**Kick-off: remote-controlled unicorn pet robot**

A toy brand that sells online wants a winged unicorn that drives, sits, lies down and dances on command, for children from three. Buyers choose it from a short video, so the movements must show. Most returns of such toys come from dropped parcels and from legs forced on the first day. Plan for 100,000 a year.

**What it does**
- Drives forward and back on hard floors, slow and fast, with the fast speed at least 0.25 m/s. Turns on the spot.
- Sits, leaning back by at least 10°, and lies down, with the body at least 20 mm lower all along. It gets up from lying within 3 s.
- Holds any pose without using the battery.
- Lights its horn and wings, and plays music.
- Shows its head and wings in different poses, and keeps each one.

**Limits**
- Standing: at most 230 mm high, 240 mm long and 250 mm wide, however head and wings are set. At most 450 g.
- One 3.7 V lithium-ion cell, charged through USB Type-C within 3 hours, for at least 20 minutes of continuous play.
- The 2.4 GHz handset is another team's project. Ours ends at the receiver.

**Rough use and safety**
- EN 71-1 and ASTM F963 apply. Anything a child can grip must stand a 67 N pull in any direction.
- Four drops from 0.9 m onto a hard floor, without breakage.
- The cell can be reached only with a tool, and the fastener stays with its cover.
- No moving gap may trap a finger.

**Money**
It will sell for about €40, which leaves €11 ex works for the toy without its handset. Processes and suppliers are open.

The designer's answer:

## What 450 g and a child's hand ask for

At the mass limit the toy weighs 4.4 N, or about 1.1 N a wheel. Getting up raises the body by about 25 mm, which is 0.11 J. The child is the harder load: 67 N across a hoof, 55 mm below its pivot, is 3.7 N m. No motor at this price resists that, so the leg drive must give way, and stops must take the rest.

| Choice | Taken | Rejected, and why |
|---|---|---|
| Moving the legs | one motor and crank for all four | a servo per leg: lying down, each hind servo holds 1.1 N × 48 mm = 53 mN m and drains the cell; four servos also strain €11 |
| Driving | a motor in each hind leg | a motor beside the tyre: the gear case there is 5.6 mm thick, and the motor 10 mm |
| Front wheels | rims with small rollers | castors: their swivel axes would tip by 45° when it lies down. Plain wheels: skidding them takes 2.2 N × 0.3 × 75 mm = 49 mN m, nearly half of what the drive gives |
| Head and wings | set by hand, held by friction | three more motors, for poses that a child enjoys setting |

## One crank turn: stand, sit, lie, bow

Two cranks of 7.5 mm throw, 100° apart on one shaft, pull 28 mm links on 13 mm rockers. One rocker turns both shoulders, the other both hips. The shoulders swing 53° forward and 18° back, the hips 61° back and 10° forward. At 105° of crank the body leans back by 16°. At 190° the shoulders are 24 mm lower and the hips 26 mm.

Getting up takes 0.11 J over 170° of crank, a mean of 0.037 N m; I estimate a peak of 0.08. A size 130 motor gives 1.3 mN m. A one-start worm on 22 teeth and spur stages of 2.8, 2.6 and 2.6 make 416:1. At an estimated efficiency of 0.31 that is 0.17 N m at the crank.

The worm's lead angle is 4.8°, so it holds a pose without current while its friction stays above 0.08. A wiper on a small contact board reports the pose; an encoder would cost more and tell us nothing we need.

## When a leg is forced

The output gear rides on ten sloped ridges under a 25 N spring. I expect it to slip at 0.18 to 0.27 N m, depending on the grease. At a dead centre of its crank a pair of legs can't turn it, so there, and until a ledge is met, the linkage takes the force; this is to be tested. Past either end of the swing, a sector on each leg's hub meets a ledge in the torso.

## Turning on the spot

Each wheel motor gives 0.5 mN m. The gears make 2.75 × 2.2 × 2.2 × 2.8 = 37:1, and at 0.65 efficiency that leaves 12 mN m. Rolling drag of a tenth of the weight needs 0.44 N × 10.5 mm = 4.6 mN m, shared by two wheels. At 300 rpm the 21 mm wheel runs at 0.33 m/s.

The motor stands in the thigh, and the gears run down to the axle. Each front wheel has twelve rollers in its rim. They make it rise and fall by about 0.2 mm, which will be heard on hard floors.

## Head, wings and tail

The head turns 45° each way on a hollow spigot. A 1.5 mm O-ring in a 1.3 mm gap gives the friction. Each wing hinges on two 4.4 mm pins, with a squeezed O-ring on each, between 25° and 58° above level. The tail is fixed by a foot in a step of the rump and two screws.

The legs run flat along the flanks, 0.5 mm away at the seam, so that no finger gets in.

## Pieces, materials and processes

At 100,000 a year a mould costs little per toy, so nearly every plastic piece is injection moulded, with 0.7° of draft on bosses and ribs.

| Pieces | Material | Process, and what it asks |
|---|---|---|
| Torso, door, head, tongue, legs, hooves, collar, tail, gear cases, small holders | ABS, for drops | moulded; walls of 2 mm in torso and head, 1.5 in the legs and 1 to 1.5 in the gear cases; split where both halves draw |
| Wings, horn, irises | PC, clear and tough | moulded; the horn's spiral is shallow enough to draw straight |
| Ears, linings, mane | soft PVC | moulded; they bend in a fall |
| Most gears, cranks, links, rockers, hubs, wheels, rollers | acetal | moulded; they run without ball bearings |
| Worm, motor pinions, crown gears, clutch dog | PA6 | moulded; worm and dog rub on acetal |
| Last gear, with 26 N on its teeth | PA6-GF30 | moulded, fed round its bore |
| Tyres | TPE | moulded; stretched on |
| Cross shafts, crank shaft | free-cutting steel | sawn from hexagon bar, which carries torque without keys; the crank shaft is also tapped at both ends |
| Wheel axles | C10C steel | cold headed |
| Wiper; clutch spring | phosphor bronze; spring steel | stamped; coiled |
| Boards | FR4 | etched and reflowed |

The €11 decides three things here: bearings are plain holes, gear pins are standard needle rollers, and one double gear serves in five places.

## Bought parts and wires

We buy three motors, a 400 mAh 14500 cell, a 27 mm speaker, a slide switch, a Type-C socket, three LEDs, a braided lock of hair, plugs, needle rollers, O-rings, washers and screws. Each wheel motor's lead passes a 5.5 mm hole in its leg and a slot in the hub, then hangs in a slack loop for the 71° swing. The horn's lead goes up the hollow neck.

## Building it, and opening it again

1. Close the wheel drives into the hind legs and the roller wheels into the forelegs.
2. Build the posture gearbox, hang the linkage on it, and press the four legs onto the cross shafts.
3. Fit switch, socket, speaker and board into the belly. Lower the gearbox in with its legs, screw its four feet, and plug in.
4. Build tail, wings, neck and head onto the back.
5. Plug in the lamps with the back held above the belly, then close four screws from below.
6. Fit the cell and its door.

The door has one screw, kept by a push-on washer. The same four torso screws open the toy for repair.

## Against the brief

- **Size:** met. 205 mm high; 210 mm long with the head straight; 221 mm wide with both wings at their lowest.
- **Mass:** met on an estimate of 400 g.
- **Speed:** 0.33 m/s calculated; to be tested. The wheels have no speed feedback, so unequal motors will make it veer; before release the controller needs a trim for them. Slow driving and reverse are to be tested too.
- **Turning on the spot:** to be tested.
- **Sitting and lying:** met, at 16° and at least 23 mm. The linkage gives no more lean than that; the tail still clears the floor.
- **Getting up:** 170° at 90°/s is 1.9 s; to be tested.
- **Holding a pose:** to be tested with grease, since the worm's margin is small. If it creeps, the worm needs a smaller lead angle.
- **Head and wings staying put:** to be tested, also after wear.
- **Lights, music, handset link:** provided for; to be tested.
- **Play time:** with 0.75 A through the motors' fuses and 0.2 A for the rest, 400 mAh lasts 25 minutes; to be tested.
- **Charging:** 400 mAh at 260 mA takes 1.5 hours plus the taper; to be tested.
- **67 N pull:** missed at the wings, whose stops bear about 28 N at the tip. Before release their vanes must become soft clear TPU on a short PC root, and bend until the pull acts within 30 mm of the hinge, a quarter inside the stops' estimated limit of 28 × 95 / 67 = 40 mm. The grade is to be found by pulling samples in every direction, and the second shot adds cost. Hooves pulled outward should bear 75 N or more and the tail 70 N, a thin margin. For the tail, that estimate is too near 67 N to show it: its two screws, 5.4 mm apart, must be set wider before release. A pull across a hoof at the end of its swing puts 3.7 N m on four 3.1 mm pegs, 25 MPa in shear, about the limit of ABS, and 352 N on the stop's ABS ledge, which would crush it unless the opposite hub shares the load. Before release each leg must be made to bear this alone, with thicker pegs on a larger hub and a broader face between hub and ledge, which take room from the wires and the torso's screws. Test that first, at both ends of the swing. The model has none of these changes yet: its wings are still all PC, its tail's screws are still close together, and its legs still have the 3.1 mm pegs and the smaller hubs and stop faces. Head, ears, hair and mane are to be tested too.
- **Drops:** to be tested. Only glue keeps a blow from pushing the horn into the head, so a stop on the rear shell must back its flange; none is drawn yet.
- **Cell behind a tool, captive screw:** met as drawn, since the screw's 4.4 mm washer can't pass the door's 2.3 mm hole; whether the door stays shut in the drops is to be tested.
- **Finger gaps:** to be tested with the probe.
- **Rest of EN 71-1 and ASTM F963:** not shown; edges, points and sound level are among what is to be tested.
- **100,000 a year:** every process suits it, but cavities and assembly time are still to be worked out; the rollers alone are 2.4 million.
- **€11:** not costed; a priced parts list is needed before release. One posture motor, hand-set head and wings, plain bearings and the shared gear serve it.

design.py (build123d, millimetres) builds the pieces and their assembly, and ends with product, the parts list, where each made piece names the folder of its shop programs. Part 1 of 4:

FILE: design.py
"""Remote-controlled dancing unicorn. It faces -Y, and its left side is +X."""
import math
from bisect import bisect
from functools import cache
from itertools import accumulate

from build123d import *

# The handset is a controller in a case of its own, and is left out: the toy ends at its radio receiver

WALL = 2
DRAFT, CORE_DRAFT = 0.7, 0.6  # degrees, on bosses and ribs, and in holes
SHUT_OFF = 4  # degrees, on the edges of openings where the halves of a mould shut on each other
PRESS = 0.06  # interference of pressed pieces; a hexagon or a knurl carries each one's torque
GLUE = 0.05  # play of glued seats
CORNER = 0.5  # radius of the inside corners of gear cases and battery bay, as a share of their wall
LEAD_IN = 0.4  # chamfer of seats and dowels
FULL = 2.5  # how full the sections of torso, legs and hooves are: 2 is an ellipse

# Thread-forming screws and their bosses
SCREW_D, PILOT_D, CLEAR_D, WELL_D, PILLAR_D, TUBE_D, FLOOR = 2, 1.6, 2.3, 4.3, 4.1, 6.6, 2.4
SPIGOT_D, SPIGOT_H = 3.5, 0.9  # each pillar of a shell nests in the tube of the other

# Torso. A cage is the control polygon of a fair surface; its rows here are y, half width, underside, top.
TORSO = [(-56.5, 19, 55, 77), (-54, 39, 46, 89), (-35, 37, 37, 98), (-18, 32, 36, 99), (-6, 30, 37, 99), (6, 33, 36, 99), (22, 38, 35, 98), (44, 28, 39, 97), (55, 16, 52, 81)]
SEAM_Z = 65  # one level seam through the four journals, which also crosses the smooth chest
BELLY_Z, FLANK_X = 38.5, 32
SHOULDER_Y, HIP_Y = -35, 19
TORSO_SCREWS = [(side * x, y) for x, y in ((23, -45), (24, 36)) for side in (1, -1)]
BAY_W, BAY_Y, BAY_TOP, BAY_WALL, DOOR_T, DOOR_LAP, DOOR_SCREW_Y = 24, (-29.5, 24.2), 57, 1.5, 1.5, 1.3, 29.2
DOOR_SEAT, DOOR_EAR_H, RETAINER, RETAINER_ROOM = (1.8, 3.2), 4, (4.4, 0.3), 4.8  # a push-on washer behind the seat keeps the screw in the door
DOOR_HOOK = (7.2, 1.8, 1.4)  # width, reach and height
CELL_D, CELL_L, CELL_X = 14.2, 52, -4.6  # a 14500 cell in its sleeve, with its protection board
PLUG, PLUG_X = (7, 22, 9), 8.1  # a mated JST SM pair
SWITCH_AT, SWITCH, SWITCH_KNOB, SWITCH_THROW, SWITCH_PITCH = (0, -39, 44), (12.7, 6.7, 6.4), (3.9, 5), 2.2, 4.7  # an SS12D10 slide switch, knob down
SWITCH_DISH, DISH_WALL = (21, 9, 3), 1.5  # length, width and corner radius of the finger's room round the knob
CLAMP_T, CLAMP_SCREW_X = 1.5, 9.5
SOCKET_AT, SOCKET_H, SOCKET_SCREW_X = (0, 37.5, 48), 9.3, 7.5  # an upright Type-C socket under its carrier
SPEAKER_D, SPEAKER_T, SPEAKER_Y, SOUND_SLOT, SOUND_SLOTS_Y = 27, 2.2, -48.6, (9.6, 1.3), (-45.5, -43)
BOARD_AT, BOARD, BOARD_HOLE_X = (0, 31, 57.2), (38, 32, 1.6), 16
# Molex PicoBlade and JST PH plugs: pitch, length past the end pins, the two sides, and the height bare and mated
SMALL_PLUG, POWER_PLUG = (1.25, 1.5, -1.15, 2.05, 4.2, 5.7), (2, 1.95, -2.8, 1.7, 6, 8)
# Plugs on the main board: x, y and turn of each row of pins
HEADERS = {"cell": (16, 42.8, 90), "switch": (-16, 42.8, -90), "left lamp": (17, 36.6, 90), "right lamp": (-17, 35.6, -90), "left motor": (17, 26, 90), "right motor": (-9, 45, 180),
           "horn": (11, 45, 180), "posture": (5.4, 45, 180), "charge": (-2.4, 45, 180), "speaker": (-17, 26, -90), "pose": (-11.5, 36.4, -90)}
POWER_HEADERS = ("cell", "switch")
POLES = {"switch": 3, "charge": 3, "pose": 4}  # the others have two; the middle one of three stays empty, so that no supply lead fits another's header
THIN_WIRE, THICK_WIRE = 0.7, 0.9
LANE_X, LANE_PITCH, LANE_Z, FORKS_Y, RIB_T = 21.3, 1.3, 59.4, (-11, -3), 1.1  # the wires run along each flank through two forks
LOOP_X, LOOP_Z = 24.3, 50.5  # spare lengths of the lamps' and wheel motors' leads hang here

# Legs, each about its own pivot and along its own lean. Cage rows: z, front, back, inner side, outer side.
LEG_LEAN, LEG_X, LEG_WALL = 10, 32.5, 1.5
FORE_LEG = [(19, -6, 6, 30, 39), (14, -14, 13, 24, 45), (0, -18, 17, 22, 50), (-14, -14, 10, 30, 48), (-24, -11, 7, 34.5, 48), (-35, -11, 9.5, 33.5, 50), (-45, -11.5, 10.5, 33, 52.5), (-50, -11, 10, 33.5, 51.5), (-62, -10.5, 9.5, 34, 51)]
HIND_LEG = [(19, -7, 7, 30, 40), (14, -16, 15, 24, 48.5), (0, -20, 20, 21, 55.5), (-14, -16, 19, 26, 56), (-22, -7, 28, 33, 54.5), (-28, 5, 30.5, 34.8, 54), (-36, 8, 31, 34.2, 54), (-43, 8, 31, 34.5, 55.5), (-48, 8.5, 30.5, 35, 55), (-60, 9, 30, 35.5, 54.5)]
LEG_SEAM = {"fore": (37, 1 / 9), "hind": (38, 1 / 7)}  # x of the seam at the pivot, and its slope
# Hooves: x and y of the middle, top, half width, half length, and the flare of sides, toe and heel over HOOF_H.
HOOF = {"fore": (42.5, -0.5, -44, 11.2, 12.6, 0.7, 5, 0.4), "hind": (45, 19.5, -41.5, 12, 13.2, 1, 5.5, 0.4)}
HOOF_H = 18
SOLE = {"fore": [(-20, -8.5), (-9, -15), (-2, -16.3), (6, -13.8), (16, -3)], "hind": [(-20, 0), (-9, -12.6), (-2, -15.8), (6, -14.5), (16, -8.5)]}
WHEEL_D = 21
FORE_AXLE, HIND_AXLE = (42, -45.6), (47.5, 29)  # x and y of the wheels' middles
HOOF_FLOOR, HOOF_SCREW = 1.5, {"fore": (32.8, FORE_AXLE[1], WHEEL_D / 2), "hind": (35, 24.5, 18.9)}  # the seat of each hoof's screw
HOOF_WEB = 1.2  # the screw clamps so much of the hoof against a flat on the ankle
DIMPLE_AT, DIMPLE_D, DIMPLE_DEPTH = (0.8, 2.2), 4.3, 0.4  # y and z of the round mark on each shoulder
LEG_SCREWS = {"fore": [(0, -11.5), (11.2, 1)], "hind": [(-12.5, -8), (14.4, 2)]}  # y and z
FORE_WHEEL_W, ROLLERS, ROLLER_D, ROLLER_L, ROLLER_PROUD = 6.4, 12, 3.2, 2.4, 0.45
ROLLER_PLAY = (0.3, 0.1)  # round the barrel, and round the pivots that carry it
ROLLER_GROOVE = (9.1, 0.45)  # radius of a groove past the pivots' ends, and of its section: it clears the vestige of each roller's gate
TYRE_W, TREAD_RIBS = 7, 30
RIM_D, TYRE_BORE = 17, 16.5  # the tyre is stretched over its rim
JOURNAL_D, HUB_FLANGE, HUB_BOSS_D = 15, (18, 2.4), 8.2
HUB_PEG, HUB_PEG_R, HUB_PEG_ANGLES = (3.1, 2.5), 4.9, (45, 115, -115, -45)  # the uneven pegs let a leg onto its hub in one way only
HUB_PEG_HOLE_D = 3.3  # all four pegs go in at the scatter of two mouldings
HUB_PAD_D, HUB_PAD_TAPER = 16, 72  # a pad in each leg carries the hub's screw, and runs out into the wall at so many degrees from its axis
HUB_SLOT_W, LEAD_HOLE_D, LEAD_HOLE_R = 2.4, 5.5, 5.6  # a wheel motor's plug passes the hole in its leg, and its lead is laid into the hub's slot
STOP_R, STOP_HALF, STOP_SPARE, LEDGE_X, LEDGE_Y = 12, 57, 2, 25.5, (9.4, 11.6)  # a sector on each hub meets a ledge so many degrees past each end of the swing
CROSS_SHAFT_AF, CROSS_SHAFT_L, CRANK_SHAFT_AF, CRANK_SHAFT_L = 5, 53, 4, 22.5  # drawn hexagon bar
TAP_DRILL, TAP_L, TAP_DRILL_L = 1.6, 5.6, 7  # M2 in each end of the crank shaft
GRIP_L, SLEEVE_DRAFT = 4, 0.5  # a long hexagon hole is straight for so far; the rest has that draft, and bears as the load rises
KEY_W, KEY_H = 1.5, 1  # what is pressed on a hexagon goes home only where a lug finds its neighbour's notch

# Gears, all greased. One double gear serves all three drives.
MODULE, MESH_PLAY, BORE_PLAY = 0.5, 0.02, 0.1
PIN, LAST_PIN = (1.5, 13.8), (2, 17.8)  # needle rollers to DIN 5402, which are never longer than their size
PIN_FIT, PIN_END_PLAY, PIN_FLOOR = 0.03, 0.1, 0.8  # each gear's pin is shut in between two blind seats
WHEEL_Z, PINION_Z, WHEEL_W, PINION_W = 22, 10, 2.2, 3.2
GATE_ROOM = 0.4  # a face that carries a gate's vestige runs so much further from the wall than its thrust face
AXLE_THRUST_D, IDLER_THRUST_D, CROWN_GROOVE_D, LAST_THRUST = 4.6, 4, (3.6, 9), (4.6, 6.4)  # bosses, and the inside and outside of two rings
MOTOR_PINION_W, MOTOR_PINION_BORE, IDLER_BORE = 2.6, 0.97, 2.5
LINK_WASHER, CRANK_WASHER = (6, 0.5), (5, 0.3)
AXLE_GEAR_Z, IDLER_Z, CROWN_Z, MOTOR_Z = 28, 18, 22, 8
# Wheel drive, in each hind leg: each shaft's bearing from the one below, in degrees behind the vertical
TRAIN_BEARINGS, MOTOR_BEARING = (10, 2, -10, -31), -26
LID_X, CASE_T, FOOT_X, CASE_X = 38, 1, 43.6, 49.1  # faces of the lid, of the case beside the tyre, and of the case above it
TRAIN_X = {"axle": 39.2, "second": 39.5, "first": 42.1, "crown": 39.3, "motor": 43}
SMALL_MOTOR, SMALL_MOTOR_R, MOTOR_FLOOR, CASE_LUG = (12, 10, 20), 8.8, 1.2, (11.5, 8.5)
AXLE_HEAD_D, AXLE_D, AXLE_END_D, AXLE_L = 3.6, 2.5, 2, 15  # the gear is pressed against the head, and the wheel against the step
CASE_DOWEL, CASE_DOWEL_LOW, CASE_DOWEL_HIGH = (1.6, 3.4), (9.4, 43), (7, 5.6)  # one by its reach and bearing from the axle, one along and beside the motor's axis
# Posture drive, in the torso
CRANK_AT, CRANK_R, ROCKER_R, LINK_L, CRANK_ANGLE, CRANK_PHASE = (-8, 80), 7.5, 13, 28, 32, 100
WORM_D, WORM_L, MOTOR_AT, BIG_MOTOR, WORM_WHEEL_Y, LAST_BEARING = 6, 8.5, (5.8, 11.4, 81), (20, 15, 25), 3.7, 243
# Wheels of the middle, last and output gears: teeth, module, profile shift and width. Each one's pinion is shifted as far the other way.
MIDDLE_WHEEL, LAST_WHEEL, OUTPUT_WHEEL = (28, MODULE, 0, WHEEL_W), (26, 0.6, -0.3, 2.9), (26, 0.8, -0.3, 4)
MIDDLE_PINION_W, LAST_PINION_W, GEAR_GAP = 3.1, 5.1, 0.2
BOX_X, BOX_Y, BOX_Z, BOX_WALL, BOX_LID_T, BOX_CORNERS = (-7.6, 9.6), (-23.1, 10), (58.65, 86), 1.3, 1.5, (8, 1.5)
BOX_SCREWS, BOX_DOWELS, BOX_DOWEL = [(-25.4, 72), (5.5, 88.9), (12.2, 61.5), (29, 68.8)], [(-25.4, 64.5), (35, 68.5)], (2.5, 6)
BOX_FOOT_X, BOX_FEET_Y, BOX_FOOT_Z, BOX_FOOT_T, BOX_FOOT_W, GUSSET_T, GUSSET_Z = 18.2, (-18.5, 5.5), 57.6, 2, 7, 1.2, 66.5
POSES = {"STAND": 0, "SIT": 105, "LIE": 190}  # the crank's angle at each; the tail lets it sit back by 16 degrees
CRANK_X, CRANK_T, CRANK_D, CRANK_HUB_D, CRANK_NECK_D, CRANK_HUB_X, LINK_PIN_D, LINK_T = 11.7, 1.8, 22, 9.4, 7.5, 7.4, 4.4, 2.2
DOG_D, DOG_T, DOG_SLEEVE_D, DOG_HEX_L = 16.4, 1.7, 7.2, 7
SLEEVE_PLAY = 0.2  # of the output gear on the dog's sleeve, which swells on its shaft and in damp air
RAMPS, RAMP_R, RAMP_H, RAMP_TOP, RAMP_ANGLE = 10, 5, 0.7, 0.6, 55  # the flanks' angle is taken from the axis
SPRING_D, SPRING_WIRE, SPRING_FREE = 9.3, 0.9, 16
ROCKER_T, ROCKER_W, ROCKER_SLEEVE_D = 2.4, 7, 8
ROCKER_RELIEF = 0.7  # radius in the corners of the hexagon hole, along the thin sleeve
POSE_BOARD_T, WIPER_T, WIPER_FINGERS, WIPER_PEGS, WIPER_ROOT, WIPER_L, WIPER_BEND = 1, 0.15, (-5.8, -8.6), [(-7.3, -5.4), (-4.2, -5.6)], -3.4, 6.4, 13
WIPER_TOE_L, WIPER_TOE_RISE = 0.8, 25  # each finger's end is turned up, and rides over the pads' edges both ways

# Neck and head. The head is laid out in x, d (behind its seam) and h (up the neck's axis).
NECK_AT, NECK_LEAN, HEAD_TURN = (0, -39.5, 98), 15, 41
HEAD_RAKE = 13  # the seam leans back from the neck's axis, through both ears
NECK_R, COLLAR_H, NECK_RANGE = 18.5, 9, 45
COLLAR = [(26.6, 18.9, 26.5), (26, 18.8, 25.6), (23.6, 18.7, 23), (20.6, 18.6, 20.4), (19, 18.5, 19)]  # half width, reach to the front and to the back, from the foot up
COLLAR_SCREW_X, SPIGOT_NECK_D, CAP_Z, CAP_D, CAP_SCREW_X, CAP_LUG = 14.5, 16.6, WALL + 1.3, 23, 4.7, (4, 15.4)
CAP_T = 3.5  # the cap holds the head down when that is pushed aside
NECK_RING = (17, 1.5)  # this greased O-ring keeps the head where it is put
NECK_SLOT = (6.5, 4.2)  # the horn's plug passes through collar and cap
HEAD_SCREWS = [(side * x, h) for x, h in ((22, 66.3), (30, 16.5)) for side in (1, -1)]
# The skull is an egg: h of its middle, half height, half width, depth to the front and to the back, and how much each of the last three grows toward the crown.
SKULL, SKULL_GROWTH, SKULL_FULL = (41, 40, 43, 41, 34), (-6, 8, -6), 2.45
# What blends into it: x, d and h of the middle, half width, depth to the front and to the back, half height, fullness, and the radius by which it curves up.
MUZZLE = (0, -37.5, 29, 16, 19, 19, 11.5, 2.4, 125)
JAW = (0, -30, 16, 16, 19, 22, 8, 2.2, 30)
NOSE_WING = (8.5, -48.5, 34.5, 4.5, 5.5, 9, 4.5, 2, 500)
CHEEK_BLEND, LIP_BLEND, SOCKET_R = 4, 0.8, 19
EYE_AT, EYE_TURN, EYE_RISE = (28.4, -24.6, 40), 50, 9
EYE_W, EYE_H, EYE_DROP, IRIS_D, IRIS_T = 31, 27.5, 1.3, 22.5, 2.6
NOSTRIL_AT, NOSTRIL_R = (11.6, 33.6), 2.2
MOUTH, MOUTH_BACK = (7.6, 19.9, 19.3, 16.5), -40  # half width, h of the corners, of the upper and of the lower lip
HORN_AT, HORN_RISE, HORN_L, HORN_D, HORN_TIP_D, HORN_PITCH = (0, -35.2, 74.5), 48, 33.5, 20.4, 8.5, 7
HORN_SEAT, HORN_SEAT_TILT, HORN_FOOT_D, HORN_HOLE_D, HORN_FLANGE_D, HORN_BORE, HORN_STEP = -6.8, 8, 21.8, 22.3, 24.4, 18.4, -3.8
# Ears. Cage rows: x and h of the inner edge, x and h of the outer edge, half thickness.
EAR = [(13, 70, 34, 50, 3.9), (17.5, 77, 43, 57, 4.1), (19, 84, 47.5, 72, 4.1), (23, 92, 41, 87, 3.8), (26, 99, 35, 97, 2.8), (28.5, 101, 32, 100.5, 1.8)]
EAR_HOLLOW = [[(24.5, 68), (25.6, 83), (30, 93.5)], [(30, 93.5), (39, 76), (35, 59)]]
EAR_TAB_AT, EAR_TAB_TURN, EAR_TAB = (31.2, 69.4), 43, (7.5, 11, 1.8)  # neck, head and thickness
# Lock of hair. Cage rows: d and h of its middle, half width, half thickness.
HAIR = [(-2.5, 82.2, 4, 0.9), (0.5, 83.3, 8, 2.1), (10, 85.2, 11, 3.4), (24, 78.4, 8, 3.8), (34.3, 61.5, 8, 4), (39.5, 42, 7.5, 3.8), (39.5, 25, 5.5, 3.2), (35.5, 12, 6, 3), (36, 2, 10, 3.5), (39, -3, 7, 2)]
HAIR_ASIDE = 5.5  # it is combed to the left over the crown
HAIR_ROOT, HAIR_ROOT_D = 2.6, 5
MANE_D, MANE_R, MANE_H, MANE_PEG_X = 43.2, 25, 19, 10
MANE_LOCKS = [(45, 27, 5.6), (14, 27, 5.6), (-16, 22, 5)]  # on each side: rise, length, half width
# Wings, each about its own hinge: s along the span, y backward.
WING_AT, WING_RISE = (23, 0, 83.5), {1: 54, -1: 32}
WING_RANGE = (25, 58)  # from the sill of the window to its top
WING_EDGE = [(4, -8.7), (16.5, -13.5), (31, -20), (44.5, -22), (56, -17.5), (68.5, -12), (83, -8), (92.5, -5.5)]
WING_FEATHERS = [((46, -14), (95.5, -2)), ((39.5, -7.5), (83, 8)), ((33.5, -1.5), (68.5, 14.5)), ((25, 4), (53, 19)), ((14.5, 8), (36.5, 21))]  # root and tip
WING_COVERTS = [((17.5, -8), (43.5, -16)), ((13, -3), (37.5, -8)), ((11, 2), (30, 0)), ((7, 5), (20.5, 7))]
WING_T, WING_RIB = 2, (1.5, 1.7)  # half width and half thickness of the rib along the leading edge
WING_CURL = (34, 95, 28, 26.5)  # between these spans the vane dips by the square of the way, and sweeps up by its cube
WING_ROOT, WING_COLLAR, WING_PIN = (4.8, 17.6), (6.2, 1.4), (4.5, 3.2)  # diameter and length of the hinge's barrel, of its collars and of its pins
WING_RING, WING_RING_GAP = (4.5, 1), 0.8  # an O-ring on each pin is squeezed between collar and cradle, and keeps the setting
WING_SILL_Z, WING_WEDGE = 80.1, (2.3, 34)  # half the root's thickness at the hinge, and the span where it has run out
BRACKET_Z, BRACKET_SCREW_Y, BRACKET, BRACKET_KEEL = 76, 16, (7.8, 37, 1.5), (2.3, 3.5, 4)  # each keel: from, to and depth
BRACKET_WEB_T = 1.2  # a web ties each of the brackets' pillars to back and flank, against a wing that is pushed to its stop
CRADLE_RISE = 1.2  # of the cradles' walls over the hinge
BRACKET_BEVEL = 3.8  # the cradles' end walls are bevelled this far down, to clear the round of the back
WING_HEEL, WING_HEEL_T, WING_HEELS_Y = (4.5, 8), 1.8, (-6.5, 0, 6.5)  # ribs under the root land on the sill, so far from the hinge
# Tail. Cage rows: y and z of the upper edge, y and z of the lower edge, half width.
TAIL = [(39, 84, 50, 68, 7.5), (51, 89.5, 57, 76, 8), (62, 96, 63, 80, 9.5), (73, 104, 67, 82, 13), (88, 97, 73, 79, 12), (91, 78, 74, 68, 10), (89, 67, 73, 53, 10), (92, 63, 83, 43, 9.5), (96, 63, 98, 45.5, 8), (100, 62, 103, 51, 6), (102, 61, 102, 55, 3.5)]
TAIL_STRANDS, STRAND_H = 4, 0.7  # ridges along each side
CURL_AT, CURL_R, CURL_W = (0, 96.5, 62), 8.5, 9.5
TAIL_AT, TAIL_RISE, TAIL_WALL, TAIL_SCREW_X, TAIL_PEGS = (0, 48.6, 80.3), 33, 1.8, 2.7, [(76, 89), (84, 54)]
TAIL_SOLE_Z, TAIL_SCREW_Y, TAIL_FOOT_R, TAIL_PLAY, TAIL_PILOT_L = 74.2, 47.6, 2.3, 0.1, 6.5  # the tail's foot stands in a step of the rump, and is screwed from below


def sin(degrees):
    return math.sin(math.radians(degrees))


def cos(degrees):
    return math.cos(math.radians(degrees))


def tan(degrees):
    return math.tan(math.radians(degrees))


def faired(cage, count):
    """Rows at even steps on the cubic B-spline that has the cage as its control polygon."""
    spans = len(cage) - 3
    knots = [0, 0, 0, *range(spans + 1), spans, spans, spans]

    def row(t):
        k = min(int(t), spans - 1)
        rows = list(cage[k:k + 4])
        for level in (1, 2, 3):
            for j in range(3, level - 1, -1):
                f = (t - knots[j + k]) / (knots[j + k + 4 - level] - knots[j + k])
                rows[j] = [a + f * (b - a) for a, b in zip(rows[j - 1], rows[j])]
        return rows[3]

    fine = [row(spans * k / 400) for k in range(401)]
    run = [0, *accumulate(math.dist(a, b) for a, b in zip(fine, fine[1:]))]
    spots = [(min(bisect(run, s := run[-1] * k / (count - 1)), 400) - 1, s) for k in range(count)]
    return [row(spans * (i + (s - run[i]) / (run[i + 1] - run[i])) / 400) for i, s in spots]


def oval(half, below, above, count, full=FULL):
    """Points round a section that is widest at v = 0, from its lowest point on."""
    points = []
    for k in range(count):
        u, v = half * sin(360 * k / count), -(below + above) / 2 * cos(360 * k / count)
        f = (abs(u / half) ** full + abs(v / (above if v > 0 else below)) ** full) ** (-1 / full)
        points.append((u * f, v * f))
    return points


def middle(ring):
    return sum(ring, Vector()) / len(ring)


def inset(rings, depth):
    """The rings of the surface that lies so deep under the given one. The end rings stay flat."""
    count, last = len(rings[0]), len(rings) - 1
    normals = [[(ring[(j + 1) % count] - ring[j - 1]).cross(rings[min(i + 1, last)][j] - rings[max(i - 1, 0)][j]).normalized() for j in range(count)] for i, ring in enumerate(rings)]
    way = depth * math.copysign(1, normals[last // 2][0].dot(rings[last // 2][0] - middle(rings[last // 2])))
    moved = [[p - n * way for p, n in zip(ring, row)] for ring, row in zip(rings, normals)]
    for i in (0, last):
        square, centre = (rings[i][0] - rings[i][count // 2]).cross(rings[i][count // 4] - rings[i][-count // 4]).normalized(), middle(moved[i])
        moved[i] = [p - square * (p - centre).dot(square) for p in moved[i]]
    return moved


def loop(ring):
    return Wire([Edge.make_spline(ring, periodic=True, parameters=list(range(len(ring) + 1)))])


def lofted(rings, depth=0, ruled=False):
    """The smooth solid through the rings, or the one that lies so deep inside it."""
    return Solid.make_loft([loop(ring) for ring in (inset(rings, depth) if depth else rings)], ruled)


def skinned(rings, depth=0):
    """The same for rings that turn a long way, as along the tail."""
    skin = Face.make_surface_from_array_of_points([ring + ring[:1] for ring in (inset(rings, depth) if depth else rings)], tol=0.002)
    return Solid(Shell([skin, *(Face(Wire([edge])) for edge in skin.edges() if edge.is_closed)])).fix()


def block(xs, ys, zs):
    (x0, x1), (y0, y1), (z0, z1) = sorted(xs), sorted(ys), sorted(zs)
    return Solid.make_box(x1 - x0, y1 - y0, z1 - z0, Plane((x0, y0, z0)))


def beyond(at, way, size=300):
    """What lies past the plane through that point."""
    return block((-size / 2, size / 2), (-size / 2, size / 2), (0, size)).moved(Plane(at, z_dir=way).location)


def post(at, way, d, length, draft=0):
    """A round post, d across where it starts; a positive draft widens it along its way."""
    plane = Plane(at, z_dir=way)
    return Solid.make_cone(d / 2, d / 2 + length * tan(draft), length, plane) if draft else Solid.make_cylinder(d / 2, length, plane)


def turned(at, way, *corners):
    """A round body from the radius and height of each corner of its half section."""
    return Solid.revolve(Plane.XZ * polygon(*corners), 360, Axis.Z).moved(Plane(at, z_dir=way).location)


def bore(at, way, d, depth, draft=0):
    """A hole with a lead-in at its mouth; a draft narrows it from there."""
    return turned(at, way, (0, 0), (d / 2 + LEAD_IN, 0), (d / 2, LEAD_IN), (d / 2 - (depth - LEAD_IN) * tan(draft), depth), (0, depth))


def dowel(at, way, d, length, draft=0):
    """A peg with a lead-in at its tip; a draft narrows it toward there."""
    tip = d / 2 - (length - LEAD_IN) * tan(draft)
    return turned(at, way, (0, 0), (d / 2, 0), (tip, length - LEAD_IN), (tip - LEAD_IN, length), (0, length))


def outline(runs, place=Vector):
    """A face from runs of points: two make a line, more a fair curve. Gaps are closed by lines."""
    runs, edges = [[place(*p) for p in run] for run in runs], []
    for run, following in zip(runs, runs[1:] + runs[:1]):
        if len(run) > 1:
            edges.append(Edge.make_line(*run) if len(run) == 2 else Edge.make_spline(run))
        if (run[-1] - following[0]).length > 1e-6:
            edges.append(Edge.make_line(run[-1], following[0]))
    return Face(Wire(edges))


def polygon(*corners, place=Vector):
    return outline([[corner] for corner in corners], place)


def tapered(xs, ys, z0, z1, draft=DRAFT):
    """A block that has the given size at z0, and widens by its draft toward z1."""
    (x0, x1), (y0, y1), more = sorted(xs), sorted(ys), abs(z1 - z0) * tan(draft)
    return Solid.make_loft([Wire.make_polygon([(x0 - g, y0 - g, z), (x1 + g, y0 - g, z), (x1 + g, y1 + g, z), (x0 - g, y1 + g, z)]) for z, g in ((z0, 0), (z1, more))], True)


def rim(body, way):
    """The edges of the face that lies furthest that way."""
    return body.faces().sort_by(Axis((0, 0, 0), way))[-1].edges()


def rounded(body, radius, *ways):
    """A block with a radius on each edge, but for its rims toward those ways."""
    return body.fillet(radius, body.edges() - [edge for way in ways for edge in rim(body, way)])


def mirrored(part):
    with BuildPart() as other:
        add(part)
        mirror(about=Plane.YZ, mode=Mode.REPLACE)
    return other.part


def toward(start, length, angle):
    return start[0] + length * cos(angle), start[1] + length * sin(angle)


def bearing(a, b):
    return math.degrees(math.atan2(b[1] - a[1], b[0] - a[0]))


def elbow(a, from_a, b, from_b, hand):
    """The point at those distances from a and b, on the left (1) or right (-1) of the way from a to b."""
    apart = math.dist(a, b)
    return toward(a, from_a, bearing(a, b) + hand * math.degrees(math.acos((from_a ** 2 + apart ** 2 - from_b ** 2) / (2 * from_a * apart))))


def across(x, at, angle=0, way=1):
    """The place of a piece whose axis runs across the toy, through y and z of at, turned by angle."""
    return Plane((x, *at), x_dir=(0, cos(angle), sin(angle)), z_dir=(way, 0, 0)).location


def pillars(seams, way, length):
    return [post(at - way * 2, way, PILLAR_D, length, DRAFT) for at in seams]


def tubes(seams, way, length):
    return [post(at + way * 2, -way, TUBE_D, length, DRAFT) for at in seams]


def spigots(seams, way):
    return [post(at + way * 0.7, -way, SPIGOT_D, 0.7 + SPIGOT_H) for at in seams]


def pilot(at, way, depth, d=PILOT_D):
    """The cored hole for a screw or a pin, d across at its mouth."""
    return post(at, way, d, depth, -CORE_DRAFT)


def pilots(seams, way, depth):
    return [pilot(at - way * (SPIGOT_H + 0.1), way, depth + SPIGOT_H) for at in seams]


def wells(seams, way, length):
    """The way in for each screw, its seat, its hole and the socket for the other shell's spigot."""
    return [post(at - way * FLOOR, -way, WELL_D, length, DRAFT).fuse(post(at - way * 3, way, CLEAR_D, 3), post(at - way * (SPIGOT_H + 0.15), way, SPIGOT_D + 0.15, 3)) for at in seams]


def prism(face, plane, start, end):
    return Solid.extrude(plane.offset(start) * face, plane.z_dir * (end - start))


X, Y, Z = Vector(1, 0, 0), Vector(0, 1, 0), Vector(0, 0, 1)
NECK = Pos(NECK_AT) * Rot(NECK_LEAN, 0, 0)
HEAD = NECK * Rot(0, 0, HEAD_TURN)


@cache
def torso_rings():
    tip = (0.6, SEAM_Z - 0.5, SEAM_Z + 0.5)
    rows = faired([(TORSO[0][0], *tip), *TORSO, (TORSO[-1][0], *tip)], 34)
    return [[Vector(u, y, SEAM_Z + v) for u, v in oval(half, SEAM_Z - low, top - SEAM_Z, 32)] for y, half, low, top in rows]


def leg_seam_x(kind, z):
    x, slope = LEG_SEAM[kind]
    return x - slope * z


@cache
def leg_rings(kind):
    cage = FORE_LEG if kind == "fore" else HIND_LEG
    top, x = cage[0][0], leg_seam_x(kind, cage[0][0])
    rows = faired([(top, -0.5, 0.5, x - 0.35, x + 0.35), *cage], 32)
    return [[Vector(leg_seam_x(kind, z) + v, (front + back) / 2 + u, z) for u, v in oval((back - front) / 2, leg_seam_x(kind, z) - inner, outer - leg_seam_x(kind, z), 28)] for z, front, back, inner, outer in rows]


def on_head(x, d, h):
    return Vector(x, d + h * tan(HEAD_RAKE), h)


def eye_plane(side):
    way = Vector(side * sin(EYE_TURN) * cos(EYE_RISE), -cos(EYE_TURN) * cos(EYE_RISE), sin(EYE_RISE))
    return Plane(on_head(side * EYE_AT[0], *EYE_AT[1:]), x_dir=Z.cross(way), z_dir=way)


EYE = tuple(eye_plane(1).origin), tuple(eye_plane(1).z_dir)


def off_head(x, d, h, sunk=0):
    """How far a point lies outside the blend of skull, muzzle and jaw, which has a socket for each eye."""
    x = abs(x)

    def off_skull():
        half, front, back = (size + more * math.tanh((h - SKULL[0]) / SKULL[1]) for size, more in zip(SKULL[2:], SKULL_GROWTH))
        rho = (((x / half) ** 2.1 + abs(d / (front if d < 0 else back)) ** 2.1) ** (SKULL_FULL / 2.1) + abs((h - SKULL[0]) / SKULL[1]) ** SKULL_FULL) ** (1 / SKULL_FULL)
        return (1 - 1 / rho) * math.hypot(x, d, h - SKULL[0])

    def off(x0, d0, h0, half, front, back, high, full, curve):
        u, v, w = x - x0, d - d0, h - h0 - min(x - x0, 22) ** 2 / 2 / curve
        rho = (abs(u / half) ** full + abs(v / (front if v < 0 else back)) ** full + abs(w / high) ** full) ** (1 / full)
        return (1 - 1 / rho) * math.hypot(u, v, w)

    def blend(radius, *gaps):
        return -radius * math.log(sum(math.exp(-gap / radius) for gap in gaps))

    skin = blend(CHEEK_BLEND, off_skull(), blend(LIP_BLEND, off(*MUZZLE), off(*NOSE_WING), off(*JAW)))
    arm = [a - b for a, b in zip((x, d + h * tan(HEAD_RAKE), h), EYE[0])]
    reach = math.hypot(*arm)
    socket = math.exp(-(reach / SOCKET_R) ** 5)
    return (1 - socket) * skin + socket * (sum(a * b for a, b in zip(arm, EYE[1])) + reach ** 2 / 260 - 0.7 + sunk)


def to_skin(start, way, r, sunk=0):
    """Where the ray from start meets the head's skin, in x, d and h."""
    for _ in range(16):
        r -= 0.9 * off_head(*(c + r * w for c, w in zip(start, way)), sunk)
    return [c + r * w for c, w in zip(start, way)]


@cache
def head_rings(sunk=0):
    """Rings from the nose to the back of the head."""
    rings = []
    for i in range(52):
        polar = 1.2 + 177 * (0.4 * i / 51 + 0.6 * (i / 51) ** 3)
        ring = [on_head(*to_skin((0, -14, 28), (sin(polar) * sin(6 * j), -cos(polar), sin(polar) * cos(6 * j)), 36, sunk)) for j in range(31)]
        if i in (0, 51):
            ring = [Vector(p.X, middle(ring).Y, p.Z) for p in ring]
        rings.append(ring + [Vector(-p.X, p.Y, p.Z) for p in ring[-2:0:-1]])
    return rings


def slab(runs, d0, d1, runs1=None):
    """A flat shape of the head, drawn in x and h, from one depth to another; or one that tapers to a second outline."""
    face = outline(runs, lambda x, h: on_head(x, d0, h))
    if runs1:
        return Solid.make_loft([face.outer_wire(), outline(runs1, lambda x, h: on_head(x, d1, h)).outer_wire()], ruled=True)
    return Solid.extrude(face, Y * (d1 - d0))


def behind(d):
    return beyond(on_head(0, d, 40), (0, cos(HEAD_RAKE), -sin(HEAD_RAKE)))


def before(d):
    return beyond(on_head(0, d, 40), (0, -cos(HEAD_RAKE), sin(HEAD_RAKE)))


HORN = Plane(on_head(*HORN_AT), x_dir=X, z_dir=(0, -cos(HORN_RISE), sin(HORN_RISE)))
HORN_BACK = Plane((0, 0, HORN_SEAT), x_dir=X, z_dir=(0, sin(HORN_SEAT_TILT), cos(HORN_SEAT_TILT)))  # the brow's inside, as the horn has it
RUMP = Plane(TAIL_AT, x_dir=X, z_dir=(0, cos(TAIL_RISE), sin(TAIL_RISE)))


def spiral(angle):
    """The ridge of a spiral step, as a share of the step's height. It never leans over."""
    return 0.2 * sin(angle) - 0.05 * sin(2 * angle)


@cache
def horn_rings():
    """A cone that steps in along a spiral, with a round tip."""
    rings, straight, fall = [], HORN_L - HORN_TIP_D / 2, (HORN_D - HORN_TIP_D) / 2 / (HORN_L - HORN_TIP_D / 2)
    for k in range(-4, 37):
        z = straight * k / 36
        fade = max(0, min(1, (z - 1) / 4, (straight - z) / 3))
        radii = [HORN_D / 2 - fall * z + fade * fall * HORN_PITCH * spiral(360 * z / HORN_PITCH - 15 * j) for j in range(24)]
        rings.append([Vector(r * cos(15 * j), r * sin(15 * j), z) for j, r in enumerate(radii)])
    for t in range(25, 90, 12):
        r = HORN_TIP_D / 2 / cos(13)
        rings.append([Vector(r * cos(t) * cos(15 * j), r * cos(t) * sin(15 * j), straight + r * (sin(t) - sin(13))) for j in range(24)])
    return rings


@cache
def ear_rings():
    x, h = (EAR[-1][0] + EAR[-1][2]) / 2, (EAR[-1][1] + EAR[-1][3]) / 2
    rows = faired([*EAR, (x - 0.3, h + 0.045, x + 0.3, h - 0.045, 0.3)], 20)
    return [[on_head((x0 + x1) / 2 + u * (x1 - x0) / 2, -v * thick, (h0 + h1) / 2 + u * (h1 - h0) / 2) for u, v in oval(1, 1, 1, 24, 3)] for x0, h0, x1, h1, thick in rows]


@cache
def tail_rings(ridge=0):
    """The plain tail, or its skin with strands of that height."""
    y, z = (TAIL[-1][0] + TAIL[-1][2]) / 2, (TAIL[-1][1] + TAIL[-1][3]) / 2
    rows, section = faired([*TAIL, (y, z + 0.4, y, z - 0.4, 0.4)], 30), oval(1, 1, 1, 64 if ridge else 24, 2.1)
    return [[Vector(v * (half + ridge * min(1, half / 8) ** 2 * sin(90 * TAIL_STRANDS * u) ** 2), (y0 + y1) / 2 + u * (y1 - y0) / 2, (z0 + z1) / 2 + u * (z1 - z0) / 2) for u, v in section] for y0, z0, y1, z1, half in rows]


@cache
def curl_rings(wall=0):
    """The snail shell at the end of the tail, and the plain room in it."""
    rings = []
    for t in range(-30, 88, 6):
        r, x = (CURL_R - wall) * cos(t), (CURL_W - wall) * sin(t)
        step = 0 if wall else 2.6 * max(0, min(1, (t - 10) / 20, (84 - t) / 12))
        rings.append([Vector(CURL_AT) + (x + step * spiral(9 * t - 18 * j), r * cos(18 * j), r * sin(18 * j)) for j in range(20)])
    return rings


def hoof_ring(kind, z, wide=0, flare=1):
    x, y, top, half_w, half_l, sides, toe, heel = HOOF[kind]
    f = flare * (top - z) / HOOF_H
    return [Vector(x + v, y + u + f * (heel - toe) / 2, z) for u, v in oval(half_l + wide + f * (toe + heel) / 2, *[half_w + wide + f * sides] * 2, 28)]


def under_sole(kind, lift=0):
    y, top = HOOF[kind][1:3]
    curve = [(y + u, top + v + lift) for u, v in SOLE[kind]]
    return prism(outline([curve, [(curve[-1][0], top - 40), (curve[0][0], top - 40)]]), Plane.YZ, 20, 70)


def leg_place(kind):
    return Pos(0, SHOULDER_Y if kind == "fore" else HIP_Y, SEAM_Z) * Rot(-LEG_LEAN, 0, 0)


def wing_place(side):
    return Pos(side * WING_AT[0], *WING_AT[1:]) * Rot(0, -side * WING_RISE[side], 0)


# Linkage. The right crank (-1) works the hips, and the left one (1) the shoulders.

PIVOT = {1: (SHOULDER_Y, SEAM_Z), -1: (HIP_Y, SEAM_Z)}
ARM_ANGLE = {1: CRANK_ANGLE + CRANK_PHASE, -1: CRANK_ANGLE}
CRANK_PIN = {side: toward(CRANK_AT, CRANK_R, ARM_ANGLE[side]) for side in PIVOT}
ROCKER_PIN = {side: elbow(PIVOT[side], ROCKER_R, CRANK_PIN[side], LINK_L, side) for side in PIVOT}
ROCKER_ANGLE = {side: bearing(PIVOT[side], ROCKER_PIN[side]) for side in PIVOT}
ROCKER_ENDS = {side: sorted(bearing(PIVOT[side], elbow(PIVOT[side], ROCKER_R, CRANK_AT, LINK_L + way * CRANK_R, side)) for way in (1, -1)) for side in PIVOT}
HUB_END_X = CRANK_X + CRANK_T
LINK_X, PIN_END_X = HUB_END_X + 0.3, HUB_END_X + 0.3 + LINK_T + 0.2


# Torso

TORSO_SEAMS = [Vector(x, y, SEAM_Z) for x, y in TORSO_SCREWS]
DOOR_Z = BELLY_Z + DOOR_T
DOOR_X, DOOR_Y = BAY_W / 2 + DOOR_LAP, (BAY_Y[0] - DOOR_LAP, BAY_Y[1] + DOOR_LAP)
DOOR_EAR_Z, DOOR_PILOT_L = BELLY_Z + DOOR_EAR_H, 6.5
BOX_FEET = [(side * BOX_FOOT_X, y) for side in (1, -1) for y in BOX_FEET_Y]
CELL_AT = (CELL_X, BAY_Y[1] - 0.2 - CELL_L / 2, DOOR_Z + 0.3 + CELL_D / 2)
CLAMP_AT = (*SWITCH_AT[:2], SWITCH_AT[2] + SWITCH[2])
BRACKET_TOP = BRACKET_Z + BRACKET[2]
CRADLE_Y = (WING_ROOT[1] / 2 + WING_RING_GAP, WING_ROOT[1] / 2 + WING_PIN[1])
TAIL_SCREWS = [Vector(side * TAIL_SCREW_X, TAIL_SCREW_Y, TAIL_SOLE_Z) for side in (1, -1)]


@cache
def torso_body(depth=0):
    """The skin of the torso, with flats for legs, door, collar and tail; or the body that lies so deep in it."""
    flats = [beyond((side * (FLANK_X - depth), 0, SEAM_Z), (side, 0, up * tan(DRAFT))) for side in (1, -1) for up in (1, -1)]
    flats += [beyond((0, 0, BELLY_Z + depth), -Z), beyond((0, 0, -COLLAR_H - depth), Z).moved(NECK), beyond(RUMP.offset(-depth).origin, RUMP.z_dir)]
    return lofted(torso_rings(), depth).cut(*flats)


def journal_notches(more=0):
    return [post((-45, y, SEAM_Z), X, JOURNAL_D + 0.3 + more, 90) for y in (SHOULDER_Y, HIP_Y)]


def wedge_half(s):
    half, span = WING_WEDGE
    return half - (half - WING_T / 2 + 0.1) * s / span


def wing_window(side, reach=36):
    """The wing's root goes in here, and its pins through the slots at each end. The raised wing lies flat on the slanted top."""
    half, pin_d, xs = CRADLE_Y[0] + 0.2, WING_PIN[0], (side * 19, side * reach)
    low, high = (toward(toward(WING_AT[::2], s, WING_RANGE[1]), wedge_half(s), WING_RANGE[1] + 90) for s in (3, 11))
    section = polygon(*[(side * x, z) for x, z in ((19, WING_SILL_Z), (reach, WING_SILL_Z), (reach, high[1]), high, low, (19, low[1]))])
    slot = polygon(*[(x, WING_AT[2] - pin_d / 2 - 0.2) for x in xs], *[(x, WING_AT[2] + pin_d / 2 + (abs(x) - WING_AT[0]) * tan(DRAFT)) for x in xs[::-1]])
    return prism(section, Plane.XZ, -half, half).fuse(prism(slot, Plane.XZ, -CRADLE_Y[1] - 0.3, CRADLE_Y[1] + 0.3))


def bay(more=0):
    """What the door, the cell and its plug take out of the belly."""
    half, roof = BAY_W / 2 + more, BAY_TOP - BAY_WALL + more
    room = rounded(tapered((-half, half), (BAY_Y[0] - more, BAY_Y[1] + more), roof, 30), CORNER * BAY_WALL + more, -Z)
    rebate = block((-DOOR_X - 0.2 - more, DOOR_X + 0.2 + more), (DOOR_Y[0] - 0.2 - more, DOOR_Y[1] + 0.2 + more), (30, DOOR_Z + more))
    ear = post((0, DOOR_SCREW_Y, 30), Z, 7.4 + 2 * more, DOOR_EAR_Z + more - 30)
    return room.fuse(rebate, ear, block((-3.7 - more, 3.7 + more), (BAY_Y[1] - 2, DOOR_SCREW_Y), (30, DOOR_EAR_Z + more)))


def bay_notch():
    """The cell's lead leaves here, and the door's hook lies on the sill."""
    front = DOOR_Y[0] - 2.6
    notch = tapered((-4, 4), (front, BAY_Y[0] - 0.1), DOOR_Z, BAY_TOP + 2, SHUT_OFF)
    return notch.cut(beyond((0, front, DOOR_Z), (0, -cos(DRAFT), -sin(DRAFT))))


def switch_dish(more=0):
    """The knob stands free in this hollow, and within the line of the belly."""
    long, wide, corner = SWITCH_DISH
    with BuildPart() as dish:
        with BuildSketch(Plane.XY.offset(SWITCH_AT[2] - DISH_WALL + more)):
            with Locations(SWITCH_AT[:2]):
                RectangleRounded(long + 2 * more, wide + 2 * more, corner + more)
        extrude(amount=-12, taper=-DRAFT)
    return dish.part


def stop_ledges():
    """They take a force on a leg past the swing's ends into the shell."""
    ledges = []
    for end, (y, z) in PIVOT.items():
        for way, swing in zip((-1, 1), ROCKER_ENDS[end]):
            up = swing + way * (STOP_HALF + STOP_SPARE - 90)
            ledges += [tapered((side * LEDGE_X, side * FLANK_X), [y - way * reach for reach in LEDGE_Y], z + 1, 42).cut(beyond((0, y, z), (0, cos(up), sin(up)))) for side in (1, -1)]
    return ledges

def make_lower_torso():
    with BuildPart() as room:
        add(torso_body(WALL))
        add([bay(BAY_WALL), switch_dish(DISH_WALL), *tubes(TORSO_SEAMS, Z, 26), post((0, DOOR_SCREW_Y, DOOR_EAR_Z + DOOR_PILOT_L + 1.2), -Z, PILLAR_D, DOOR_PILOT_L + 0.7, DRAFT)], mode=Mode.SUBTRACT)
        add(stop_ledges(), mode=Mode.SUBTRACT)
        feet = [(x, y, BOX_FOOT_Z) for x, y in BOX_FEET] + [(side * BOARD_HOLE_X, *BOARD_AT[1:]) for side in (1, -1)]
        ears = [(side * x, y, z) for x, (_, y, z) in ((CLAMP_SCREW_X, CLAMP_AT), (SOCKET_SCREW_X, SOCKET_AT)) for side in (1, -1)]
        add([post(at, -Z, PILLAR_D, at[2] - 35, DRAFT) for at in feet + ears], mode=Mode.SUBTRACT)
        # Ribs brace the posts of the gearbox, and carry the forks that keep the wires off the linkage.
        for side in (1, -1):
            x = side * BOX_FOOT_X
            add([tapered((x - RIB_T / 2, x + RIB_T / 2), BOX_FEET_Y, BAY_TOP - 1, 35), *(tapered((side * (BAY_W / 2 + 0.4), x + side * 1.6), (at - RIB_T / 2, at + RIB_T / 2), BAY_TOP - 0.5, 35) for at in (*BOX_FEET_Y, *FORKS_Y))], mode=Mode.SUBTRACT)
            slot = tapered((side * (LANE_X - 0.55), side * (LANE_X + LANE_PITCH + 0.45)), (-30, 10), LANE_Z - 1.1, SEAM_Z)
            add([tapered((side * (LANE_X - 1.8), side * (LANE_X + LANE_PITCH + 1.7)), (at - RIB_T / 2, at + RIB_T / 2), LANE_Z + 2.6, 35).cut(slot) for at in FORKS_Y], mode=Mode.SUBTRACT)
        # Each end of the switch sits in a seat.
        (long, wide, _), (_, y, z) = SWITCH, SWITCH_AT
        pocket = tapered((-long / 2 - 0.1, long / 2 + 0.1), (y - wide / 2 - 0.1, y + wide / 2 + 0.1), z, z + 8)
        add([tapered((side * (long / 2 - 1.4), side * (long / 2 + 1.6)), (y - wide / 2 - 1.3, y + wide / 2 + 1.3), z + 3, 38).cut(pocket) for side in (1, -1)], mode=Mode.SUBTRACT)
        # The speaker slides down between two grooved posts onto a rib.
        posts = [tapered((side * (SPEAKER_D / 2 - 1.2), side * (SPEAKER_D / 2 + 1.5)), (SPEAKER_Y - 1.3, SPEAKER_Y + SPEAKER_T + 1.3), SEAM_Z + 1, 42) for side in (1, -1)]
        groove = tapered((-SPEAKER_D / 2 - 0.05, SPEAKER_D / 2 + 0.05), (SPEAKER_Y - 0.03, SPEAKER_Y + SPEAKER_T + 0.03), SEAM_Z - SPEAKER_D / 2, SEAM_Z + 2, 0.5)
        add([*(p.cut(groove) for p in posts), tapered((-0.7, 0.7), (SPEAKER_Y - 5, SPEAKER_Y + SPEAKER_T), SEAM_Z - SPEAKER_D / 2, 40)], mode=Mode.SUBTRACT)
    with BuildPart() as shell:
        add(torso_body())
        add(beyond((0, 0, SEAM_Z), Z), mode=Mode.SUBTRACT)
        add(room.part, mode=Mode.SUBTRACT)
        add([bay(), switch_dish(), *journal_notches(), *wells(TORSO_SEAMS, Z, 26)], mode=Mode.SUBTRACT)
        add(bay_notch(), mode=Mode.SUBTRACT)
        cell_side = CELL_X + CELL_D / 2 + 0.2
        add(tapered((cell_side + 0.1, cell_side + 1.1), (-20, 14), CELL_AT[2] - 2, BAY_TOP - 1))
        add([tapered((PLUG_X - 0.6, PLUG_X + 0.6), (-10, 10), DOOR_Z + PLUG[2] + 0.2, BAY_TOP - 1), *(tapered((PLUG_X - 2, PLUG_X + 2), (y, y + way), DOOR_Z + PLUG[2] - 2, BAY_TOP - 1) for way in (1.2, -1.2) for y in [math.copysign(PLUG[1] / 2 + 0.2, way)])])
        add([pilot(at, -Z, 9) for at in feet] + [pilot(at, -Z, 5.2) for at in ears], mode=Mode.SUBTRACT)
        add(pilot((0, DOOR_SCREW_Y, DOOR_EAR_Z), Z, DOOR_PILOT_L), mode=Mode.SUBTRACT)
        with BuildSketch(Plane.XY.offset(34)):
            with Locations(SWITCH_AT[:2]):
                Rectangle(SWITCH_KNOB[0] + SWITCH_THROW + 0.8, SWITCH_KNOB[0] + 0.6)
            with Locations(SOCKET_AT[:2]):
                SlotOverall(9.3, 3.6)  # USB Type-C receptacle
            with Locations(*[(0, y) for y in SOUND_SLOTS_Y]):
                SlotOverall(*SOUND_SLOT)
        extrude(amount=13, mode=Mode.SUBTRACT)
    return shell.part


def buttress(side):
    """The back is wider behind the wing. There the bevel of the bracket's cradle leans on this rib"""
    top, bevel_w = Vector(side * (WING_AT[0] + WING_PIN[0] / 2), 0, WING_AT[2] + CRADLE_RISE), (BRACKET[0] - WING_PIN[0]) / 2
    rib = tapered((top.X, side * FLANK_X), (CRADLE_Y[1], CRADLE_Y[1] + BRACKET[2]), WING_AT[2] - WING_PIN[0] / 2, 96)
    return rib.cut(beyond(top, (-side * BRACKET_BEVEL, 0, -bevel_w)))


def tail_step(more=0, below=0):
    """The room of the tail's foot, which is rounded about its two screws. It is drawn upward, with the back."""
    r = TAIL_FOOT_R + more
    with BuildPart() as step:
        with BuildSketch(Plane.XY.offset(TAIL_SOLE_Z - below)):
            with Locations((0, TAIL_SCREW_Y - r)):
                RectangleRounded(2 * (TAIL_SCREW_X + r), 18, r, align=(Align.CENTER, Align.MIN))
        extrude(amount=16 + below, taper=-DRAFT)
        chamfer(rim(step.part, -Z), LEAD_IN)
    return step.part


def make_upper_torso():
    brackets = [Vector(side * WING_AT[0], end * BRACKET_SCREW_Y, BRACKET_TOP) for side in (1, -1) for end in (1, -1)]
    to_flanks = [(side * (WING_AT[0] - BRACKET[0] / 2), side * FLANK_X) for side in (1, -1)]
    with BuildPart() as room:
        add(torso_body(WALL))
        add(pillars(TORSO_SEAMS, Z, 30) + [post(at, Z, PILLAR_D, 18, DRAFT) for at in brackets], mode=Mode.SUBTRACT)
        # Webs brace the brackets' pillars. Ribs hold the wings' pins down in their cradles, and the speaker in its grooves.
        add([tapered(xs, (end * (BRACKET_SCREW_Y - BRACKET_WEB_T / 2), end * (BRACKET_SCREW_Y + BRACKET_WEB_T / 2)), BRACKET_TOP, 96) for xs in to_flanks for end in (1, -1)], mode=Mode.SUBTRACT)
        add([tapered(xs, (end * (CRADLE_Y[0] + 0.25), end * CRADLE_Y[1]), WING_AT[2] + WING_PIN[0] / 2 - 0.1, 96) for xs in to_flanks for end in (1, -1)], mode=Mode.SUBTRACT)
        add([buttress(1), buttress(-1), tail_step(TAIL_PLAY + WALL, FLOOR)], mode=Mode.SUBTRACT)
        add(tapered((-0.7, 0.7), (SPEAKER_Y - 7, SPEAKER_Y + SPEAKER_T), SEAM_Z + SPEAKER_D / 2, 90), mode=Mode.SUBTRACT)
    with BuildPart() as shell:
        add(torso_body())
        add(beyond((0, 0, SEAM_Z), -Z), mode=Mode.SUBTRACT)
        add(room.part, mode=Mode.SUBTRACT)
        add(spigots(TORSO_SEAMS, Z))
        add([*journal_notches(), wing_window(1), wing_window(-1), *pilots(TORSO_SEAMS, Z, 8), *(pilot(at, Z, 6) for at in brackets)], mode=Mode.SUBTRACT)
        deck = [(NECK * Pos(x, 0, -COLLAR_H - WALL / 2)).position for x in (-COLLAR_SCREW_X, 0, COLLAR_SCREW_X)]
        add([post(at - Z * 4, Z, d, 8) for at, d in zip(deck, (2.6, 10, 2.6))], mode=Mode.SUBTRACT)
        add([tail_step(TAIL_PLAY), *(post(at, -Z, CLEAR_D, FLOOR) for at in TAIL_SCREWS)], mode=Mode.SUBTRACT)
    return shell.part


def make_door():
    with BuildPart() as door:
        with BuildSketch(Plane.XY.offset(BELLY_Z)):
            with Locations((0, sum(DOOR_Y) / 2)):
                RectangleRounded(2 * DOOR_X, DOOR_Y[1] - DOOR_Y[0], 1)
            with Locations((0, DOOR_SCREW_Y - 3)):
                Rectangle(7, 6)
        extrude(amount=DOOR_T)
        add(post((0, DOOR_SCREW_Y, BELLY_Z), Z, 7, DOOR_EAR_Z - BELLY_Z))
        half, tip, top = DOOR_HOOK[0] / 2, DOOR_Y[0] - DOOR_HOOK[1], DOOR_Z + DOOR_HOOK[2]
        hook = polygon((DOOR_Y[0] + 2, DOOR_Z), (DOOR_Y[0] + 1.9, top), (tip, top), (tip, DOOR_Z + 0.5), (DOOR_Y[0] - 0.2, DOOR_Z + 0.1), (DOOR_Y[0], DOOR_Z))
        add(prism(hook, Plane.YZ, -half, half))
        add([post((0, DOOR_SCREW_Y, BELLY_Z), Z, WELL_D, DOOR_SEAT[0]), post((0, DOOR_SCREW_Y, BELLY_Z), Z, CLEAR_D, DOOR_EAR_H), post((0, DOOR_SCREW_Y, BELLY_Z + DOOR_SEAT[1]), Z, RETAINER_ROOM, 1)], mode=Mode.SUBTRACT)
    return door.part


def make_switch_clamp():
    with BuildPart() as clamp:
        with BuildSketch():
            SlotCenterToCenter(2 * CLAMP_SCREW_X, SWITCH[1])
            Rectangle(2 * SWITCH_PITCH + 2, 1.6, mode=Mode.SUBTRACT)
            with Locations((CLAMP_SCREW_X, 0), (-CLAMP_SCREW_X, 0)):
                Circle(CLEAR_D / 2, mode=Mode.SUBTRACT)
        extrude(amount=CLAMP_T)
    return clamp.part


def collar_rings():
    rings = []
    for k, (half, front, back) in enumerate(COLLAR):
        up = k / (len(COLLAR) - 1)
        rings.append([Vector(u, v, -COLLAR_H + (COLLAR_H - 0.05) * up) for u, v in oval(half, front, back, 32, 2.3 - 0.3 * up)])
    return rings


def collar_room(depth):
    rings = [[p - Vector(p.X, p.Y).normalized() * depth * 1.25 for p in ring] for ring in collar_rings()]
    return lofted([[Vector(p.X * 1.01, p.Y * 1.01, p.Z - 2) for p in rings[0]], *rings]).cut(beyond((0, 0, -0.05 - depth), Z))


def make_collar():
    with BuildPart() as collar:
        add(lofted(collar_rings()))
        add(collar_room(WALL), mode=Mode.SUBTRACT)
        add([post((side * COLLAR_SCREW_X, 0, -COLLAR_H), Z, PILLAR_D, COLLAR_H - 1, DRAFT) for side in (1, -1)])
        add(post((0, 0, CAP_Z), -Z, SPIGOT_NECK_D, CAP_Z + 1, DRAFT))
        add(post((0, 0, CAP_Z - 1.6), -Z, SPIGOT_NECK_D - 2 * WALL, CAP_Z + 1.4, DRAFT), mode=Mode.SUBTRACT)
        add([post((side * CAP_SCREW_X, 0, CAP_Z - 6.2), Z, PILLAR_D + 0.3, 5.5, DRAFT) for side in (1, -1)])
        add([pilot((side * COLLAR_SCREW_X, 0, -COLLAR_H), Z, 7) for side in (1, -1)], mode=Mode.SUBTRACT)
        add([pilot((side * CAP_SCREW_X, 0, CAP_Z), -Z, 5) for side in (1, -1)], mode=Mode.SUBTRACT)
        with BuildSketch():
            SlotOverall(*NECK_SLOT, rotation=90)
        extrude(amount=CAP_Z, mode=Mode.SUBTRACT)
    return collar.part


def make_neck_cap():
    with BuildPart() as cap:
        with BuildSketch(Plane.XY.offset(CAP_T)):
            Circle(CAP_D / 2)
            Rectangle(*CAP_LUG, align=(Align.CENTER, Align.MAX))
            SlotOverall(*NECK_SLOT, rotation=90, mode=Mode.SUBTRACT)
            with Locations((CAP_SCREW_X, 0), (-CAP_SCREW_X, 0)):
                Circle(CLEAR_D / 2, mode=Mode.SUBTRACT)
        extrude(amount=-CAP_T, taper=DRAFT)
    return cap.part


def wing_lift(s):
    start, end, dip, sweep = WING_CURL
    along = max(0, s - start) / (end - start)
    return sweep * along ** 3 - dip * along ** 2


def on_vane(ring):
    """A ring of a rib, lifted and tilted with the vane."""
    s = middle(ring).X
    return [p + Z * (wing_lift(s) + (p.X - s) * (wing_lift(s + 0.5) - wing_lift(s - 0.5))) for p in ring]


def wing_layer(low, high):
    """A sheet that follows the wing's curl."""
    spans = range(-15, 105, 7)
    return prism(outline([[(s, low + wing_lift(s) * (low > -10)) for s in spans], [(s, high + wing_lift(s)) for s in spans[::-1]]]), Plane.XZ, -45, 45)


def feather(root, tip, half_w, half_t):
    """A rib that swells from its root and runs out to a round tip."""
    way = Vector(tip[0] - root[0], tip[1] - root[1])
    side, rings = Z.cross(way).normalized(), []
    for t in range(10, 180, 16):
        along = (1 - cos(t)) / 2
        points = [Vector(*root) + way * along + side * u * sin(t) * (0.7 + 0.45 * along) + Z * v * sin(t) ** 0.5 for u, v in oval(half_w, half_t, half_t, 12, 2)]
        rings.append(on_vane(points))
    return lofted(rings)


def leading_rib():
    edge, rings = Edge.make_spline([Vector(*p) for p in WING_EDGE]), []
    for k in range(1, 24):
        side, size = Z.cross(edge % (k / 24)), min(1, 0.15 + k / 3, 0.1 + (24 - k) / 6)
        rings.append(on_vane([edge @ (k / 24) + side * (u * size + 0.8) + Z * v * size for u, v in oval(WING_RIB[0], WING_RIB[1], WING_RIB[1], 12, 2)]))
    return lofted(rings)


@cache
def make_wing(side):
    if side < 0:
        return mirrored(make_wing(1))
    (root_d, root_l), (pin_d, pin_l) = WING_ROOT, WING_PIN
    runs = [WING_EDGE]
    for k, (root, tip) in enumerate(WING_FEATHERS):
        way = bearing(root, tip)
        before_tip, after_tip, notch = (toward(toward(tip, back, way + 180), aside, way + 90) for back, aside in ((4, -2.5), (4, 2.6), (15, 4.4)))
        runs += [[before_tip if k else WING_EDGE[-1], tip, after_tip], [notch]]
    runs += [[notch, (16, 12), (8.5, root_l / 2 - 0.1)], [(1, root_l / 2 - 0.1)], [(1, WING_EDGE[0][1])]]
    with BuildPart() as wing:
        add(wing_layer(-WING_T / 2, WING_T / 2))
        add(prism(outline(runs), Plane.XY, -9, 9), mode=Mode.INTERSECT)
        add([feather(root, toward(tip, 1.5, bearing(tip, root)), 3.1, 1.6) for root, tip in WING_FEATHERS])
        add([feather(root, tip, 2.3, 1.9) for root, tip in WING_COVERTS])
        add(leading_rib())
        add([post((0, -root_l / 2, 0), Y, root_d, root_l), post((0, -root_l / 2 - pin_l, 0), Y, pin_d - 0.1, root_l + 2 * pin_l)])
        add([post((0, end * root_l / 2, 0), Y * -end, *WING_COLLAR) for end in (1, -1)])
        add(block((-WING_COLLAR[0] / 2, 0), (-2.2, 2.2), (-0.8, 0.8)))  # the pad through which it is filled
        add(prism(polygon(*[(s, up * wedge_half(s)) for s, up in ((0, -1), (WING_WEDGE[1], -1), (WING_WEDGE[1], 1), (0, 1))]), Plane.XZ, 0.3 - root_l / 2, root_l / 2 - 0.3))
        sill = [toward(toward((0, 0), x, -WING_RANGE[0]), WING_AT[2] - WING_SILL_Z, -WING_RANGE[0] - 90) for x in WING_HEEL]
        heel = prism(polygon((0, -0.5), *sill, (13, -0.5)), Plane.XZ, -root_l / 2, root_l / 2)
        add([rib for y in WING_HEELS_Y for rib in heel.intersect(tapered((-1, 14), (y - WING_HEEL_T / 2, y + WING_HEEL_T / 2), -7, 0)).solids()])
    return wing.part
